Hand-over note: square four-bolt flange bearing unit for 1 inch shafts

I visited a builder of conveyors, fans and farm machines. They need a bearing unit that bolts to a flat wall and carries one end of a shaft, two units to a shaft. With their dealers we expect 200,000 a year.

**Fits**
- Shaft 25.4 mm, h7, plain, with no keyway or shoulder. It runs either way and may reverse.
- Wall drilled for four M10 bolts on a 70 mm square (ISO 3228 pattern).
- Load centre 16 mm from the wall, within 0.5 mm, as on their machine drawings.
- Nothing may reach behind the wall face.

**Room and mass**
- Footprint up to 105 mm square, and up to 40 mm out from the wall.
- Up to 0.85 kg, since fitters hold it overhead.

**Loads and duty**
- 7 kN radial at rest, from any side, when a belt jams or a machine is dropped.
- 1.2 kN thrust, either way.
- Normal running: 1 kN radial at 1,500 rpm, for 20,000 hours. Some fans run at 3,000 rpm.
- Their walls are welded sheet. The unit must accept a shaft 2 degrees out of square in any direction, without shims.

**Surroundings and service**
- Dust, chaff and splashed water. Bearing temperature -15 to 90 °C.
- It must take fresh grease in place, at any angle the fitter has left it.
- When the bearing wears out, the part bolted to the wall should be usable again.

**Design reasoning**

## What the loads ask for

The 7 kN jam load sets the static rating, and 1 kN at 1,500 rpm sets the life. At 16 mm from the wall, 7 kN makes a moment of 112 N m, or 0.8 kN on each of two bolts 70 mm from the other pair. An M10 bolt tightened to 40 N m pulls about 20 kN (40 / (0.2 × 0.01)). Four hold 12 kN against sliding at a friction of 0.15 (4 × 20 × 0.15), so the wall joint is not critical. The difficult needs are the 2 degrees, a plain shaft and a renewable bearing.

## Where the 2 degrees go

A rigidly held ball bearing cannot take them. With 0.02 mm of radial play its end play is about 0.16 mm, which over a 39 mm pitch circle is a quarter of a degree. A double-row self-aligning bearing swivels inside, but its outer race must be one large sphere that fits the balls poorly. In a 52 mm outside diameter it is rated at about 4 kN at rest, short of 7.

So the bearing stays a deep-groove one, and its outer ring becomes a 52 mm sphere in a matching seat, as in ISO 9628. Both spheres are centred in the ball plane, 16 mm from the wall. The seat is on average 0.005 mm tighter than the ring, so friction holds the angle. I estimate 6 N m to swivel it, to be tested. Pairing by groups of 0.005 mm lets the grip run from 0 to 0.01 mm, and the moment from almost none to about 12 N m. At the loose end only the shaft holds the angle.

## Nine balls of 7.94 mm

Nine balls give a static rating of about 7.8 kN (13.8 × 9 × 7.94² N). Eleven balls of 6.35 mm would give 6.6 kN (14.9 × 11 × 6.35²) and fail. A tenth 7.94 mm ball cannot be loaded: balls enter bunched with the inner ring pushed aside, and ten would span 211 degrees. Nine span 188, and the last needs the outer ring sprung slightly oval.

Groove radii are 4.13 mm, 0.52 of the ball diameter. The dynamic rating is then 14.0 kN (1.3 × 59.9 × 9^⅔ × 7.94^1.8 N). Both rings are 100Cr6. The outer is hardened through. The inner is induction hardened only round its raceway, because its front end is tapped.

The cage is two 0.6 mm steel pressings riveted between the balls. Its 4.2 mm width leaves 0.5 mm to the inner ring and 0.4 mm to the outer.

## Gripping a plain, reversing shaft

An eccentric collar, usually 13.5 mm long, would start beyond the slinger at 27.1 mm from the wall and end at 40.6 mm. That is too far out, and a collar of this kind can loosen when the shaft reverses.

Two 1/4-28 set screws, 120 degrees apart, need only an inner ring that reaches 19.8 mm ahead of the ball plane. Its 4.2 mm wall holds 4.4 threads, of which the tightened screw fills about 3. At 5 N m each screw presses with about 3.9 kN (5 / (0.2 × 0.00635) N), and the far side of the bore answers with the same. Three contacts at a friction of 0.15 hold 1.8 kN of thrust.

## A one-piece housing that lets the bearing out

A split housing or bolted cover would open the seat, but it adds a joint across a surface that must keep a 0.005 mm grip. I keep the housing in one piece. Its mouths, 49.5 mm behind and 49.1 mm in front, trap the 52 mm ring. Two opposite slots at the back, 58 mm across, let the insert in edgewise, and it is then swung square.

The slots, at 23 mm, are wider than the 17 mm ring because the insert must enter 1.5 mm off centre. Otherwise the long end of the inner ring would catch the rear mouth. A 2 mm spring pin in the outer ring stands in one slot and stops the ring creeping round.

Die-cast aluminium would be lighter. At 90 °C, though, it would grow 0.04 mm more than the steel ring (11 × 10⁻⁶ × 52 × 70) and lose its 0.005 mm grip. Grey iron grows almost as steel does.

At 200,000 a year the housing is cast in green sand with one core. That asks for draft (5 degrees or more outside, 2 to 10 inside), rounded edges and 2 mm of stock on the back. Four 14 mm pads carry the bolts and run diagonally into a 27 mm boss, with 11 mm panels between them. The back is hollowed by 3 mm, with a deeper round recess, so only a rim and four corner feet touch the wall. Without these hollows the unit would be at the mass limit. Back and seat are turned in one chucking, and the bolt holes are drilled from the solid. The seat is then gauged, and one to five dots punched in the front of the flange give its size group. They lie over the rim, which takes the blow.

## Dirt out, grease in

Each side has a steel slinger pressed on the inner ring, with a 0.5 mm gap to the outer ring. Behind it a nitrile lip, moulded on a steel disc, snaps into the outer ring. The lip leans outward, so surplus grease lifts it and escapes.

Grease enters by an M6 nipple in the boss, a quarter turn from the slots. It follows a groove in the seat, a channel round the outer ring and two 1.2 mm holes. Groove and channel are circles on one sphere, so they still cross when the insert is tilted. Both stay covered to 5 degrees.

## Making and buying the rest

Rings are turned from tube, drilled, hardened, ground and honed. Cage halves, slingers and seal discs are pressed. One slinger pressing serves both sides. Balls, rivets, set screws, stop pin and nipple are bought.

## Order of assembly

1. Put the inner ring in the outer, feed in the balls and space them.
2. Lay on both cage halves and rivet them.
3. Grease, then snap in both seals.
4. Press on the slingers, each with its own sleeve that bottoms on the inner ring's end, then press in the stop pin.
5. Pass the insert edgewise into a housing paired by size, and swing it square.
6. Start the set screws and fit the nipple.

## Check against the brief

- **Shaft:** met. The bore is 25.4 mm, +0.018/0, and the screws lock for both directions. They push the shaft up to 0.02 mm off centre, which fast fans will feel as imbalance: 6 mm/s at 3,000 rpm (0.02 × 314). The builder is to be asked what his fans allow.
- **Bolts and load centre:** met, with 12 mm holes on a 70 mm square and 16 mm, ±0.2 by ISO 2768-m where ±0.5 is allowed. A bare M10 head bears on only about 35 mm², so the fitting instructions ask for washers.
- **Behind the wall:** met. The inner ring stays 1.7 mm clear, and 1.1 mm at 2 degrees.
- **Footprint, projection, mass:** met, at 95 mm square, 35.8 mm (36.4 at 2 degrees) and 0.755 kg.
- **7 kN radial:** met by the balls at 7.8 kN. The housing is to be tested with the load towards a slot. There the ring rests on about 5.5 mm of seat width out of 14.5, and the boss wall is about 3.8 mm. The square bolt pattern lets a fitter turn the slots away from the main load. The shaft lock is to be tested too: a 7 kN load towards a set screw exceeds the 3.9 kN it was tightened to, so its tip may sink deeper and loosen. After 0.039 mm at most (0.018 + 0.021) the shaft rests on the bore, which carries the load, but the fitting instructions in each box have both screws retightened to 5 N m after any jam or drop, with the machine stopped.
- **1.2 kN thrust:** to be tested. The screws hold 1.8 kN by calculation.
- **Life:** met by calculation, 30,000 hours ((14.0 / 1.0)³ × 10⁶ / (60 × 1,500)).
- **3,000 rpm:** lip heating is to be tested. The lips rub at 5.3 m/s. At this speed a 1 kN load leaves 15,000 hours of life, half that at 1,500 rpm and short of 20,000. If fans need those hours too, their load must stay under 0.91 kN (14.0 / 3,600^⅓) or the bearing must grow; the builder has yet to say.
- **2 degrees:** met, with the grease path covered to 5.
- **Dust and splash:** to be tested.
- **-15 to 90 °C:** to be tested for the lips. Nitrile ages quickly above 100 °C, so there is little in hand.
- **Greasing in place:** met, if done slowly. A hand gun can far exceed the 0.2 bar or so at which the lips vent, so tests must find the pace at which the seals stay in, and the fitting instructions must give it.
- **Renewable bearing:** met only with a spare matched to the housing by size. An unpaired one could sit 0.03 mm tight to 0.02 mm loose. So each housing bears its size group in punched dots, and spares are ground, boxed and stocked in the same five groups.
- **200,000 a year:** not shown yet. The processes suit it, but cycle times and machine capacity must be worked out, and tooling is not costed.

Two limits remain. The unit gives no axial float, so a long shaft that warms up loads both bearings, which the life sum leaves out. One metre of steel, 15 °C warmer than the frame, grows 0.18 mm (12 × 10⁻⁶ × 1,000 × 15); the two bearings give 0.16 mm if both are locked in the middle of their end play, and less if they are locked further apart. This stays open until the builder gives his shaft lengths and temperatures: beyond that play, one end needs a floating unit, which is not drawn. The tightened screws stand about 2 mm proud and turn, so the machine must guard them. That guard is the machine builder's to make, since he knows how far his shaft runs on, and the fitting instructions say that the machine must not run without it.

design.py (build123d, millimetres) builds the pieces and their assembly, and ends with product, the parts list, where each made piece names the folder of its shop programs. Its other words: bodies: what moves as one, the first standing still; joins: how the copies of a body hold; joints: a tree, each at 0 in the pose drawn; holds_by: the pair that keeps a setting, or hand, or load; stops: copies that meet at the end of a range; couples: gears, screws, belts and cables; order: each copy with the way it comes from, and how far; show: about six seconds of the product at work; stands: false if it is held, hung or bolted down; mounted: what a wall, door or bench holds; comes_out: pulls right out; planet: wheels on a carrier; part_of: the larger machine; carries: the load of its use; yearly: how many are made in a year; spec: the ratings, loads, sizes and flows of such a product; turn: leaves its place by turning; aside: pushed off its place meanwhile; tolerances: datums, sizes and fits that matter, by piece.

FILE: design.py
"""Square four-bolt flange bearing unit UCF205-16. Each piece centred on the shaft has the shaft's axis as its z, front up."""
import math

from build123d import *


INCH = 25.4

# Housing; heights from the mounting face
FLANGE, SIDE_DRAFT, EDGE_R = 95, 5, 1.5
BOLT_PITCH, BOLT_HOLE = 70, 12  # UCF 205 mounting face, ISO 3228; straight holes with no flare, so that M10 heads bear
EDGE_BREAK = 0.5  # both mouths of the bolt holes, and the outline of the mounting face
PANEL_H, PAD_H, BOSS_H, BALL_PLANE = 11, 14, 27, 16
PAD_W, PAD_FROM, PAD_TO, PAD_SLOPE, PAD_BLEND = 26, 10, 62, 20, 2  # along the diagonals
BOSS_D, BOSS_DRAFT, BOSS_BLEND, MOUTH_D = 66, 5, 1.8, 54
BACK_STOCK, CAST_BORE, WAIST_H, CORE_DRAFT = 2, 45, 22.5, 2
RIM_W, FOOT_W, FOOT_R, HOLLOW_R, HOLLOW_H, HOLLOW_DRAFT = 5.5, 25, 13, 2.5, 3, 10
RECESS_D, RECESS_H, FLOOR_R = 62, 8, 1.2
SLOT_W, SLOT_D, SLOT_R = 23, 58, 2.5
SLOT_H = BALL_PLANE + 1
SPHERE_D, SEAT_GRIP = 52, 0.005  # ISO 9628 insert; it is paired with a seat on average this much tighter, and then swivels at about 6 N m
SEAT_D = SPHERE_D - SEAT_GRIP
GREASE_Z, GROOVE_W, GROOVE_D = 4.7, 1.5, 53.6  # grease groove, ahead of the ball plane
PORT_R, PORT_D, SPOT_D = 31.6, 6, 9  # M6 port for a DIN 71412 nipple; its spot face lies PORT_R from the seat's centre
SIZE_GROUP = 4  # of 1 to 5, each 0.005 wide, smallest seat first; the seat as drawn tops group 4
DOT_X, DOT_PITCH, DOT_R, DOT_H = 43, 3, 1, 0.5  # one punched dot for each group, over the rim

# Rings and balls; heights from the ball plane
BALLS, BALL_D, PITCH_D = 9, 7.94, 39
RACE_R, RACE_PLAY = 4.13, 0.005  # 0.02 of radial play in all, set by sorting the balls
OUTER_W, OUTER_FACE_D, LAND_D, OUTER_BREAK = 17, 48.5, 45.4, 0.2
OUTER_BORE, SEAL_GROOVE_D, SEAL_Z, SEAL_W = 44, 46.2, 6.1, 1
FEED_D, CHANNEL_W, CHANNEL_D = 1.2, 1.5, 50  # grease holes and the channel that feeds them
BORE = INCH  # for a 1 inch shaft, ISO 9628
SHOULDER_D, INNER_FRONT, INNER_BACK, INNER_CHAMFER = 33.8, 19.8, 14.3, 0.6
PIN_D, PIN_ANGLE = 2, 107  # stands in a loading slot and keeps the outer ring from creeping round
PIN_L, PIN_Z, PIN_FLOOR = 4, -4, 24  # leaves 1.4 of steel to the raceway and to the seal groove
PIN_WALL, PIN_SLIT = 0.4, 0.25  # ISO 8752 spring pin, which gives where the hard ring cannot
PIN_GRIP = 0.05

# Cage
CAGE_T, CAGE_W, POCKET_R, CAGE_BEND = 0.6, 4.2, 4.1, 0.6
RIVET_D, RIVET_HOLE, RIVET_HEAD, RIVET_HEAD_H = 1.2, 1.3, 2.1, 0.72

# Seals and slingers
PLATE_OD, PLATE_ID, PLATE_T = LAND_D - 0.2, 40, 0.3  # the plate just passes the land, and backs the rubber rim
RIM_SQUEEZE, LIP_SQUEEZE = 0.1, 0.25
RIM_LEAD, RIM_RELIEF = 0.45, 0.3  # the rim is bevelled behind as well, so that it springs off the land into its groove
LIP_ROOT_D, LIP_TAPER_D, LIP_HEEL, LIP_NECK, LIP_W = 38.4, 35.3, 0.8, 0.95, 0.4
SLINGER_D, SLINGER_T, SLINGER_BEND = 44.4, 0.5, 0.3
SLINGER_Z, COLLAR_H = 8.3, 2.8  # the collar points outward, away from the lip
SLINGER_BORE = SHOULDER_D - 0.07  # press fit on the inner ring
RIBS, RIB_ANGLE, RIB_TO = 4, -13, 21.5
RIB_R, RIB_TIP_R, RIB_SINK = 1.1, 0.1, 0.15

# Set screws, 1/4-28 UNF with a 1/8 inch socket, as inch-bore inserts take
SCREW_D, SCREW_PITCH, SCREW_L, SCREW_KEY = INCH / 4, INCH / 28, INCH / 4, INCH / 8
SCREW_Z, SCREW_TOP, SCREW_ANGLES = INNER_FRONT - 5, 17, (0, 120)
SCREW_SINK = 6.7  # countersunk, so that the front lip passes the holes unharmed
POINT_D, POINT_H = 3, 0.7  # the hard ball in the tip
SOCKET_H, TOP_CHAMFER, POINT_CHAMFER = 2.5, 0.4, 0.7

# Grease nipple, DIN 71412 A with a short thread
NIPPLE_THREAD, NIPPLE_AF, NIPPLE_HEX, NIPPLE_HEAD = 5, 7, 3, 6.5

UP = (Align.CENTER, Align.CENTER, Align.MIN)
DOWN = (Align.CENTER, Align.CENTER, Align.MAX)


def tan(degrees):
    return math.tan(math.radians(degrees))


def radial(angle, r, z):
    """A plane at radius r and height z that faces away from the axis."""
    way = Vector(1, 0, 0).rotate(Axis.Z, angle)
    return Plane(way * r + Vector(0, 0, z), x_dir=(0, 0, 1), z_dir=way)


PARTING = Plane.XY.offset(-BACK_STOCK)
PORT = Plane(Pos(0, 0, BALL_PLANE) * Rot(Y=BOSS_DRAFT - 90)).offset(PORT_R)  # square to the boss's wall
PIN = radial(PIN_ANGLE, PIN_FLOOR, PIN_Z)


def housing_outside():
    """The housing's cast outside, with stock on its back."""
    with BuildPart() as body:
        # Panels, diagonal bolt pads and boss, blended into each other
        with BuildSketch(PARTING):
            Circle(FLANGE)
        extrude(amount=BACK_STOCK + PANEL_H)
        with BuildSketch(Plane.XY.offset(PANEL_H)), PolarLocations((PAD_FROM + PAD_TO) / 2, 4, 45):
            SlotOverall(PAD_TO - PAD_FROM, PAD_W)
        extrude(amount=PAD_H - PANEL_H, taper=PAD_SLOPE)
        slopes = body.faces().filter_by_position(Axis.Z, PANEL_H + 0.1, PAD_H - 0.1)
        fillet(slopes.edges().filter_by(Plane.XY), PAD_BLEND)
        with BuildSketch(Plane.XY.offset(PANEL_H)):
            Circle(BOSS_D / 2)
        extrude(amount=BOSS_H - PANEL_H, taper=BOSS_DRAFT)
        wall = body.faces().filter_by(GeomType.CONE).sort_by(SortBy.AREA)[-1]
        fillet(wall.edges().filter_by_position(Axis.Z, 0, PAD_H + 0.1), BOSS_BLEND)
        # Square outline
        side = FLANGE + 2 * BACK_STOCK * tan(SIDE_DRAFT)
        with BuildSketch(PARTING):
            RectangleRounded(side, side, (side - BOLT_PITCH) / 2)
        extrude(amount=BACK_STOCK + BOSS_H + 1, taper=SIDE_DRAFT, mode=Mode.INTERSECT)
        sides = body.faces().filter_by(lambda face: face.bounding_box().min.Z < 0)
        fillet(sides.edges().filter_by(lambda edge: edge.bounding_box().min.Z > 0), EDGE_R)
        # Flared mouth
        with Locations((0, 0, WAIST_H)):
            Cone(CAST_BORE / 2, MOUTH_D / 2, BOSS_H - WAIST_H, align=UP, mode=Mode.SUBTRACT)
        fillet(body.faces().sort_by(Axis.Z)[-1].edges(), EDGE_R)
    return body.part


def housing_inside():
    """The cast room in the housing's back."""
    with BuildPart() as room:
        # Hollow between the rim and four feet
        with BuildSketch(PARTING) as hollow:
            Rectangle(FLANGE - 2 * RIM_W, FLANGE - 2 * RIM_W)
            with GridLocations(FLANGE, FLANGE, 2, 2):
                RectangleRounded(2 * FOOT_W, 2 * FOOT_W, FOOT_R, mode=Mode.SUBTRACT)
            fillet(hollow.vertices().sort_by_distance((0, 0))[-8:], HOLLOW_R)
        extrude(amount=BACK_STOCK + HOLLOW_H, taper=HOLLOW_DRAFT)
        fillet(room.faces().sort_by(Axis.Z)[-1].edges(), FLOOR_R)
        # Round recess
        with BuildSketch(Plane.XY.offset(HOLLOW_H)):
            Circle(RECESS_D / 2)
        extrude(amount=RECESS_H - HOLLOW_H, taper=HOLLOW_DRAFT)
        fillet(room.faces().sort_by(Axis.Z)[-1].edges(), FLOOR_R)
        # Two loading slots for the insert
        with BuildSketch(Plane.XY.offset(RECESS_H)) as slots:
            Circle(SLOT_D / 2)
            Rectangle(SLOT_W, FLANGE, mode=Mode.INTERSECT)
            fillet(slots.vertices(), SLOT_R)
        extrude(amount=SLOT_H - RECESS_H, taper=CORE_DRAFT)
        fillet(room.faces().sort_by(Axis.Z)[-1].edges(), FLOOR_R)
        # Rough bore
        with BuildSketch(Plane.XY.offset(WAIST_H)):
            Circle(CAST_BORE / 2)
        extrude(amount=RECESS_H - WAIST_H, taper=-CORE_DRAFT)
    return room.part


def bolt_places():
    return GridLocations(BOLT_PITCH, BOLT_PITCH, 2, 2)


def make_housing():
    with BuildPart() as housing:
        add(housing_outside())
        add(housing_inside(), mode=Mode.SUBTRACT)
        split(bisect_by=Plane.XY)  # mounting face
        # Spherical seat with its grease groove
        with BuildSketch(Plane.XZ):
            with Locations((0, BALL_PLANE)):
                Circle(SEAT_D / 2)
            with Locations((0, BALL_PLANE + GREASE_Z)):
                Rectangle(GROOVE_D, GROOVE_W)
            Rectangle(SEAT_D, BOSS_H, align=Align.MIN, mode=Mode.INTERSECT)
        revolve(mode=Mode.SUBTRACT)
        with bolt_places():
            Hole(BOLT_HOLE / 2)
        chamfer(housing.edges(Select.LAST).filter_by(GeomType.CIRCLE), EDGE_BREAK)
        chamfer(housing.faces().sort_by(Axis.Z)[0].outer_wire().edges(), EDGE_BREAK)
        with Locations(PORT):
            Cylinder(SPOT_D / 2, SPOT_D, align=UP, mode=Mode.SUBTRACT)
            Cylinder(PORT_D / 2, PORT_R / 2, align=DOWN, mode=Mode.SUBTRACT)
        with Locations(*[(DOT_X, n * DOT_PITCH, PANEL_H + DOT_R - DOT_H) for n in range(SIZE_GROUP)]):
            Sphere(DOT_R, mode=Mode.SUBTRACT)
    return housing.part


def race_centre(side):
    """Radius at which the arc of the outer (1) or inner (-1) raceway has its centre."""
    return PITCH_D / 2 + side * (BALL_D / 2 + RACE_PLAY - RACE_R)


def make_outer_ring():
    with BuildPart() as ring:
        with BuildSketch(Plane.XZ):
            Circle(SPHERE_D / 2)
            RegularPolygon((OUTER_FACE_D + OUTER_W) / 2, 4, mode=Mode.INTERSECT)  # outer chamfers
            Rectangle(2 * SPHERE_D, OUTER_W, mode=Mode.INTERSECT)
            Rectangle(OUTER_BORE, OUTER_W, mode=Mode.SUBTRACT)
            with Locations(Pos(0, SEAL_Z), Pos(0, -SEAL_Z) * Rot(Z=180)):
                Rectangle(LAND_D, OUTER_W, align=(Align.CENTER, Align.MIN), mode=Mode.SUBTRACT)
                Rectangle(SEAL_GROOVE_D, SEAL_W, align=(Align.CENTER, Align.MIN), mode=Mode.SUBTRACT)
            split(bisect_by=Plane.YZ)
            with Locations((race_centre(1), 0)):
                Circle(RACE_R, mode=Mode.SUBTRACT)
            with Locations((CHANNEL_D / 2, GREASE_Z)):
                Rectangle(CHANNEL_W, CHANNEL_W, align=(Align.MIN, Align.CENTER), mode=Mode.SUBTRACT)
        revolve()
        ends = ring.faces().sort_by(Axis.Z)
        chamfer([f.inner_wires()[0].edge() for f in (ends[0], ends[-1])], OUTER_BREAK)
        with Locations(radial(0, 0, GREASE_Z)):
            Cylinder(FEED_D / 2, SPHERE_D, mode=Mode.SUBTRACT)
        with Locations(PIN):
            Cylinder(PIN_D / 2, PIN_L, align=UP, mode=Mode.SUBTRACT)
    return ring.part


def make_inner_ring():
    with BuildPart() as ring:
        with BuildSketch(Plane.XZ) as section:
            with Locations((BORE / 2, -INNER_BACK)):
                Rectangle((SHOULDER_D - BORE) / 2, INNER_BACK + INNER_FRONT, align=Align.MIN)
            chamfer(section.vertices(), INNER_CHAMFER)
            with Locations((race_centre(-1), 0)):
                Circle(RACE_R, mode=Mode.SUBTRACT)
        revolve()
        with Locations(*[radial(a, SHOULDER_D / 2, SCREW_Z) for a in SCREW_ANGLES]):
            CounterSinkHole(SCREW_D / 2, SCREW_SINK / 2, SHOULDER_D / 2, 90)
    return ring.part


def cage_form(lift):
    """All that lies under the cage half's inner (lift 0) or outer (lift CAGE_T) face."""
    with BuildPart() as form:
        with Locations((0, 0, lift)):
            Cylinder(PITCH_D, BALL_D, align=DOWN)
        with PolarLocations(PITCH_D / 2, BALLS):
            Sphere(POCKET_R + lift)
        flat = form.faces().filter_by(Plane.XY).sort_by(Axis.Z)[-1]
        fillet([e for w in flat.inner_wires() for e in w.edges()], CAGE_BEND + CAGE_T - lift)
    return form.part


def rivet_places():
    return PolarLocations(PITCH_D / 2, BALLS, 180 / BALLS)


def make_cage_half():
    with BuildPart() as cage:
        add(cage_form(CAGE_T))
        add(cage_form(0), mode=Mode.SUBTRACT)
        with BuildSketch(Plane.XY.offset(-CAGE_T)):
            Circle((PITCH_D + CAGE_W) / 2)
            Circle((PITCH_D - CAGE_W) / 2, mode=Mode.SUBTRACT)
        extrude(amount=BALL_D, mode=Mode.INTERSECT)
        with rivet_places():
            Hole(RIVET_HOLE / 2)
    return cage.part


def make_rivet():
    with BuildPart() as rivet:
        with BuildSketch(Plane.XZ):
            with BuildLine():
                Polyline((0, RIVET_HEAD_H), (0, -CAGE_T), (RIVET_D / 2, -CAGE_T), (RIVET_D / 2, 0), (RIVET_HEAD / 2, 0))
                TangentArc((0, RIVET_HEAD_H), (RIVET_HEAD / 2, 0), tangent=(1, 0))
            make_face()
        revolve()
        mirror(about=Plane.XY.offset(-CAGE_T))
    return rivet.part


def make_ball():
    with BuildPart() as ball:
        Sphere(BALL_D / 2)
    return ball.part


def make_seal_plate():
    with BuildPart() as plate:
        Cylinder(PLATE_OD / 2, PLATE_T, align=UP)
        Hole(PLATE_ID / 2)
    return plate.part


def lip_relief():
    """The groove in the seal's outer face that leaves the lip a long, slanted web."""
    with BuildPart() as relief:
        with BuildSketch(Plane.XZ):
            Polygon((LIP_TAPER_D / 2, SEAL_W), (LIP_ROOT_D / 2, LIP_NECK - LIP_HEEL), (PLATE_ID / 2, SEAL_W), align=None)
        revolve()
    return relief.part


def make_lip_seal():
    """The lip leans outward and is drawn free. Fitted, it swings 0.6 further, presses with 3.5 N, and vents grease at 0.2 bar."""
    rim, lip = SEAL_GROOVE_D / 2 + RIM_SQUEEZE, SHOULDER_D / 2 - LIP_SQUEEZE
    with BuildPart() as seal:
        with BuildSketch(Plane.XZ):
            Polygon((lip, SEAL_W - LIP_W), (LIP_ROOT_D / 2, -LIP_HEEL), (PLATE_ID / 2, -LIP_HEEL), (PLATE_ID / 2 + LIP_HEEL, 0),
                    (PLATE_OD / 2, 0), (rim, RIM_LEAD), (rim, SEAL_W - RIM_RELIEF), (PLATE_OD / 2, SEAL_W), (lip, SEAL_W), align=None)
        revolve()
        add([lip_relief(), make_seal_plate()], mode=Mode.SUBTRACT)
    return seal.part


def slinger_form(lift):
    """All that lies under the slinger's inner (lift 0) or outer (lift SLINGER_T) face."""
    collar = SLINGER_BORE / 2 + lift
    with BuildPart() as form:
        with Locations((0, 0, lift)):
            Cylinder(SLINGER_D, 2 * COLLAR_H, align=DOWN)
        Cylinder(collar, 2 * COLLAR_H, align=UP)
        flat = form.faces().filter_by(Plane.XY).sort_by(Axis.Z)[1]
        fillet(flat.inner_wires()[0].edges(), SLINGER_BEND + SLINGER_T - lift)
        # Pointed ribs: cones that run from the collar and sink into the face toward the rim
        start = SLINGER_BORE / 2 - SLINGER_T
        with Locations(*[radial(RIB_ANGLE + n * 360 / RIBS, start, -RIB_SINK) for n in range(RIBS)]):
            Cone(RIB_R + lift, RIB_TIP_R + lift, RIB_TO - start, rotation=(0, 0, 180), align=UP)
    return form.part


def make_slinger():
    with BuildPart() as slinger:
        Cylinder(SLINGER_D / 2, COLLAR_H, align=UP)
        add(slinger_form(SLINGER_T), mode=Mode.INTERSECT)
        add(slinger_form(0), mode=Mode.SUBTRACT)
    return slinger.part


def make_stop_pin():
    with BuildPart() as pin:
        Cylinder((PIN_D + PIN_GRIP) / 2, PIN_L, align=UP)
        chamfer(pin.edges().filter_by(GeomType.CIRCLE), 0.25)
        Hole(PIN_D / 2 - PIN_WALL)
        Box(PIN_SLIT, PIN_D, PIN_L, align=(Align.CENTER, Align.MIN, Align.MIN), mode=Mode.SUBTRACT)
    return pin.part


def make_set_screw():
    with BuildPart() as screw:
        Cylinder(SCREW_D / 2, SCREW_L - POINT_H, align=DOWN)
        chamfer(screw.edges().sort_by(Axis.Z)[0], POINT_CHAMFER)
        chamfer(screw.edges().sort_by(Axis.Z)[-1], TOP_CHAMFER)
        with BuildSketch():
            RegularPolygon(SCREW_KEY / 2, 6, major_radius=False)
        extrude(amount=-SOCKET_H, mode=Mode.SUBTRACT)
        with Locations((0, 0, POINT_D / 2 - SCREW_L)):
            Sphere(POINT_D / 2)
    return screw.part


def make_grease_nipple():
    with BuildPart() as nipple:
        Cylinder(PORT_D / 2, NIPPLE_THREAD, align=DOWN)
        chamfer(nipple.edges().sort_by(Axis.Z)[0], 0.6)
        with BuildSketch():
            RegularPolygon(NIPPLE_AF / 2, 6, major_radius=False, rotation=30)
        extrude(amount=NIPPLE_HEX)
        with BuildSketch(Plane.XZ), Locations((0, NIPPLE_HEX)):
            Polygon((0, 0), (3, 0), (2.45, 1.4), (2.45, 2.8), (NIPPLE_HEAD / 2, 3.8), (NIPPLE_HEAD / 2, 4.9),
                    (1.6, 7.5), (1, 7.5), (1, 6.5), (0, 6.5), align=None)
        revolve()
        with Locations((0, 0, NIPPLE_HEX + 6.6)):
            Sphere(0.9)  # check ball
        with Locations((0, 0, NIPPLE_HEX)):
            Cylinder(1.25, NIPPLE_THREAD + NIPPLE_HEX, align=DOWN, mode=Mode.SUBTRACT)
    return nipple.part


# The unit stands on one edge of its flange, mounting face at y = 0
WALL = Location((0, 0, FLANGE / 2), (90, 0, 0))
MIDDLE = WALL * Pos(0, 0, BALL_PLANE)
SIDES = [MIDDLE, MIDDLE * Rot(X=180)]
POCKETS = [MIDDLE * place for place in PolarLocations(PITCH_D / 2, BALLS)]
SCREWS = [MIDDLE * radial(a, SCREW_TOP, SCREW_Z).location for a in SCREW_ANGLES]

if __name__ == "__main__":
    ball, cage_half, rivet, set_screw = make_ball(), make_cage_half(), make_rivet(), make_set_screw()
    seal_plate, seal, slinger = make_seal_plate(), make_lip_seal(), make_slinger()
    assembly = Compound(children=[
        WALL * make_housing(),  # Housing-1
        WALL * PORT.location * make_grease_nipple(),  # Grease nipple-1
        MIDDLE * make_outer_ring(),  # Outer ring-1
        MIDDLE * PIN.location * make_stop_pin(),  # Stop pin-1
        MIDDLE * make_inner_ring(),  # Inner ring-1
        *[place * ball for place in POCKETS],  # Ball
        *[side * cage_half for side in SIDES],  # Cage half
        *[MIDDLE * place * Pos(0, 0, CAGE_T) * rivet for place in rivet_places()],  # Rivet
        *[side * Pos(0, 0, SEAL_Z) * seal_plate for side in SIDES],  # Seal plate
        *[side * Pos(0, 0, SEAL_Z) * seal for side in SIDES],  # Lip seal
        *[side * Pos(0, 0, SLINGER_Z) * slinger for side in SIDES],  # Slinger
        *[place * set_screw for place in SCREWS],  # Set screw
    ])

CENTRE, FRONT, BACK = list(MIDDLE.position), [0, -1, 0], [0, 1, 0]
PIN_SWING = 22  # from the middle of the slot to either wall
CREEP = [90 - PIN_SWING - PIN_ANGLE, 90 + PIN_SWING - PIN_ANGLE]
CAGE_RATIO = (1 - BALL_D / PITCH_D) / 2
BALL_RATIO = -CAGE_RATIO * (PITCH_D + BALL_D) / BALL_D
balls = [f"Ball-{n + 1}" for n in range(BALLS)]
rivets = [f"Rivet-{n + 1}" for n in range(BALLS)]
to_gap = {name: (180 - n * 360 / BALLS) % 360 - 180 for n, name in enumerate(balls)}  # degrees to the filling gap

product = {
    "name": "Square four-bolt flange bearing unit UCF205-16",
    "yearly": 200000,
    "pieces": {
        "Housing": {"folder": "housing", "material": "cast iron", "finish": "#4f7656 paint"},
        "Outer ring": {"folder": "outer_ring", "material": "bearing steel 100Cr6", "finish": "bright steel"},
        "Inner ring": {"folder": "inner_ring", "material": "bearing steel 100Cr6", "finish": "bright steel"},
        "Cage half": {"folder": "cage_half", "material": "steel DC01", "finish": "bright steel"},
        "Seal plate": {"folder": "seal_plate", "material": "steel DC01", "finish": "blackened steel"},  # phosphated
        "Lip seal": {"folder": "lip_seal", "material": "rubber NBR", "finish": "black rubber"},
        # One pressing serves both sides, so the rear one is ribbed too
        "Slinger": {"folder": "slinger", "material": "steel DC01", "finish": "blackened steel"},
        "Ball": {"bought": f"BALL {BALL_D}"},
        "Rivet": {"bought": f"RIVET {RIVET_D}x{2 * CAGE_T}"},
        "Stop pin": {"bought": f"slotted spring pin ISO 8752 {PIN_D} x {PIN_L}", "material": "spring steel", "finish": "bright steel", "grams": 0.06},
        "Set screw": {"bought": "socket set screw 1/4-28 UNF x 1/4, 45H, with a fixed ball point",
                      "material": "hardened alloy steel", "finish": "blackened steel", "grams": 1.1,
                      "threads": [{"male": True, "d": SCREW_D, "pitch": SCREW_PITCH, "from": [0, 0, 0], "to": [0, 0, POINT_H - SCREW_L]}]},
        "Grease nipple": {"bought": "grease nipple M6, DIN 71412 A, straight, short thread", "material": "zinc steel", "finish": "brass", "grams": 3,
                          "threads": [{"male": True, "d": PORT_D, "pitch": 1, "from": [0, 0, -NIPPLE_THREAD], "to": [0, 0, 0]}]},
    },
    "bodies": {
        "housing": ["Housing-1", "Grease nipple-1"],
        "outer ring": ["Outer ring-1", "Stop pin-1", "Seal plate-1", "Seal plate-2", "Lip seal-1", "Lip seal-2"],
        "inner ring": ["Inner ring-1", "Slinger-1", "Slinger-2"],
        "cage": ["Cage half-1", "Cage half-2", *rivets],
        **{f"ball {n}": [name] for n, name in enumerate(balls, 1)},
        "screw 1": ["Set screw-1"],
        "screw 2": ["Set screw-2"],
    },
    "joins": [
        ["Stop pin-1", "Outer ring-1", "press"],
        *[[f"Lip seal-{n}", f"Seal plate-{n}", "overmould"] for n in (1, 2)],
        *[[f"Lip seal-{n}", "Outer ring-1", "snap"] for n in (1, 2)],
        *[[f"Slinger-{n}", "Inner ring-1", "press"] for n in (1, 2)],
    ],
    "joints": [
        # The seat's grip keeps the angle; with no shaft in it, a bar swings the insert on to 90 to come out
        {"name": "align", "type": "ball", "on": "housing", "moves": "outer ring", "at": CENTRE, "axis": FRONT,
         "range": {"tilt": [-5, 5], "lean": [-5, 5], "turn": CREEP}, "holds_by": ["Outer ring-1", "Housing-1"]},
        {"name": "shaft", "type": "hinge", "on": "outer ring", "moves": "inner ring", "at": CENTRE, "axis": FRONT},
        {"name": "orbit", "type": "hinge", "on": "outer ring", "moves": "cage", "at": CENTRE, "axis": FRONT},
        # Each ball is free to turn about any axis in its pocket
        *[{"name": f"roll {n}", "type": "hinge", "on": "cage", "moves": f"ball {n}", "at": list(place.position), "axis": FRONT}
          for n, place in enumerate(POCKETS, 1)],
        # At 0 the points stand 2 into the empty bore; they are backed out to let the shaft in
        *[{"name": f"lock {n}", "type": "screw", "on": "inner ring", "moves": f"screw {n}", "at": list(place.position),
           "axis": list(place.z_axis.direction), "pitch": SCREW_PITCH, "range": [0, 3000], "comes_out": True}
          for n, place in enumerate(SCREWS, 1)],
    ],
    "stops": [{"joint": "align.turn", "at": end, "between": ["Stop pin-1", "Housing-1"]} for end in CREEP],
    "couples": [
        {"follows": "orbit", "drive": "shaft", "ratio": CAGE_RATIO, "between": ["Ball-1", "Outer ring-1"], "friction": True, "planet": True},
        *[{"follows": f"roll {n}", "drive": "shaft", "ratio": BALL_RATIO, "between": [name, "Inner ring-1"], "friction": True, "planet": True}
          for n, name in enumerate(balls, 1)],
    ],
    "order": [
        # The rubber is moulded onto its plate, not put on
        *[{"group": f"seal {n}", "steps": [{"put": [f"Seal plate-{n}"]}, {"put": [f"Lip seal-{n}"], "from": way, "travel": 5}]}
          for n, way in ((1, FRONT), (2, BACK))],
        {"group": "insert", "steps": [
            {"put": ["Outer ring-1"]},
            {"put": ["Inner ring-1"], "from": FRONT, "travel": 30},
            # All balls go in bunched, the last with the outer ring sprung oval, and only then are spaced
            *[{"put": [name], "turn": {"at": CENTRE, "axis": FRONT, "angle": to_gap[name]}, "path": [[-2, 0, 0], [0, 25, 0]],
               "aside": {"Inner ring-1": [-5, 0, 0]}} for name in sorted(balls, key=lambda name: -abs(to_gap[name]))],
            {"put": ["Cage half-2"], "from": BACK, "travel": 20},
            {"put": ["Cage half-1"], "from": FRONT, "travel": 25},
            {"put": rivets, "from": FRONT, "travel": 25},  # their rear heads are upset in place
            # About 2.5 g of lithium grease goes in before the seals
            {"put": ["@seal 1"], "from": FRONT, "travel": 20},
            {"put": ["@seal 2"], "from": BACK, "travel": 15},
            # The pressing sleeve bottoms on the inner ring's end, and so leaves each slinger square and 1.2 clear of its seal
            {"put": ["Slinger-1"], "from": FRONT, "travel": 20},
            {"put": ["Slinger-2"], "from": BACK, "travel": 15},
            {"put": ["Stop pin-1"], "from": list((MIDDLE * PIN.location).z_axis.direction), "travel": 6},
        ]},
        {"put": ["Housing-1"]},
        # Edgewise through the loading slots, then swung square
        {"put": ["@insert"], "turn": {"at": CENTRE, "axis": [0, 0, 1], "angle": -90}, "path": [[1.5, 7, 0], [0, 40, 0]]},
        *[{"put": [f"Set screw-{n}"], "from": list(place.z_axis.direction), "travel": 10} for n, place in enumerate(SCREWS, 1)],
        {"put": ["Grease nipple-1"], "from": list((WALL * PORT.location).z_axis.direction), "travel": 25},
    ],
    "show": [
        {"move": {"lock 1": 1500, "lock 2": 1500}, "seconds": 0.8},
        {"move": {"align.tilt": 5}, "seconds": 0.5},
        {"move": {"align.tilt": -5}, "seconds": 0.7},
        {"move": {"align.tilt": 0}, "seconds": 0.5},
        {"move": {"lock 1": 810, "lock 2": 810}, "seconds": 0.5},
        {"move": {"shaft": 1080}, "seconds": 3.5, "steady": True},
    ],
    "carries": [{"on": ["Inner ring-1"], "newtons": 7800}],  # static radial rating
    "stands": False,
    "mounted": ["Housing-1"],
    "part_of": "conveyor or fan shaft line",
    "spec": {
        "size": [FLANGE, BALL_PLANE + INNER_FRONT, FLANGE], "grams": 755, "rpm": 4500, "celsius": [-20, 120],
        "mates": [["Housing-1", "UCF 205", list(WALL.position), BACK]],
        "loads": [{"on": "Inner ring-1", "newtons": 1500, "way": FRONT, "at": CENTRE}],
        "flows": [{"of": "grease", "bar": 1, "bore": 1, "in": list((WALL * PORT.offset(-2).location).position),
                   "out": list((MIDDLE * Pos(-PITCH_D / 2, 0, 3)).position)}],
    },
    "tolerances": {
        # Seats and spheres are gauged into groups of 0.005, and paired to SEAT_GRIP, give or take 0.005
        "Housing": {"general": "ISO 2768-mK", "datums": [[FLANGE / 2 - 2, 0, 0]], "features": [
            {"at": [SEAT_D / 2, 0, BALL_PLANE], "size": [-0.02, 0.005], "ra": 1.6},
            *[{"at": list(place.position + (0, 0, PAD_H / 2)), "size": [0, 0.2], "position": 0.4} for place in bolt_places()]]},
        # Raceways: round within 0.002, groove radius within 0.03
        "Outer ring": {"general": "ISO 2768-fH", "datums": [[OUTER_FACE_D / 2 - 0.5, 0, OUTER_W / 2]], "features": [
            {"at": [SPHERE_D / 2, 0, 0], "size": [-0.02, 0.005], "ra": 0.4},  # as wide as the seat's, so that each group has its ring
            {"at": [race_centre(1) + RACE_R, 0, 0], "size": [-0.007, 0.007], "ra": 0.05},
            *[{"at": [d / 2, 0, side * z], "size": [0, 0.06]} for side in (1, -1)
              for d, z in ((SEAL_GROOVE_D, SEAL_Z + SEAL_W / 2), (LAND_D, OUTER_W / 2 - 1))]]},
        "Inner ring": {"general": "ISO 2768-fH", "features": [
            {"at": [BORE / 2, 0, 0], "size": [0, 0.018], "ra": 0.8},
            {"at": [race_centre(-1) - RACE_R, 0, 0], "size": [-0.007, 0.007], "ra": 0.05},
            *[{"at": [SHOULDER_D / 2, 0, side * SLINGER_Z], "size": "h6", "ra": 0.4} for side in (1, -1)]]},
        "Slinger": {"datums": [[SLINGER_D / 2 - 1, 0, 0]],
                    "features": [{"at": [SLINGER_BORE / 2, 0, COLLAR_H - 1], "size": [-0.03, 0.04]}]},  # 0.014 to 0.1 tight
    },
}
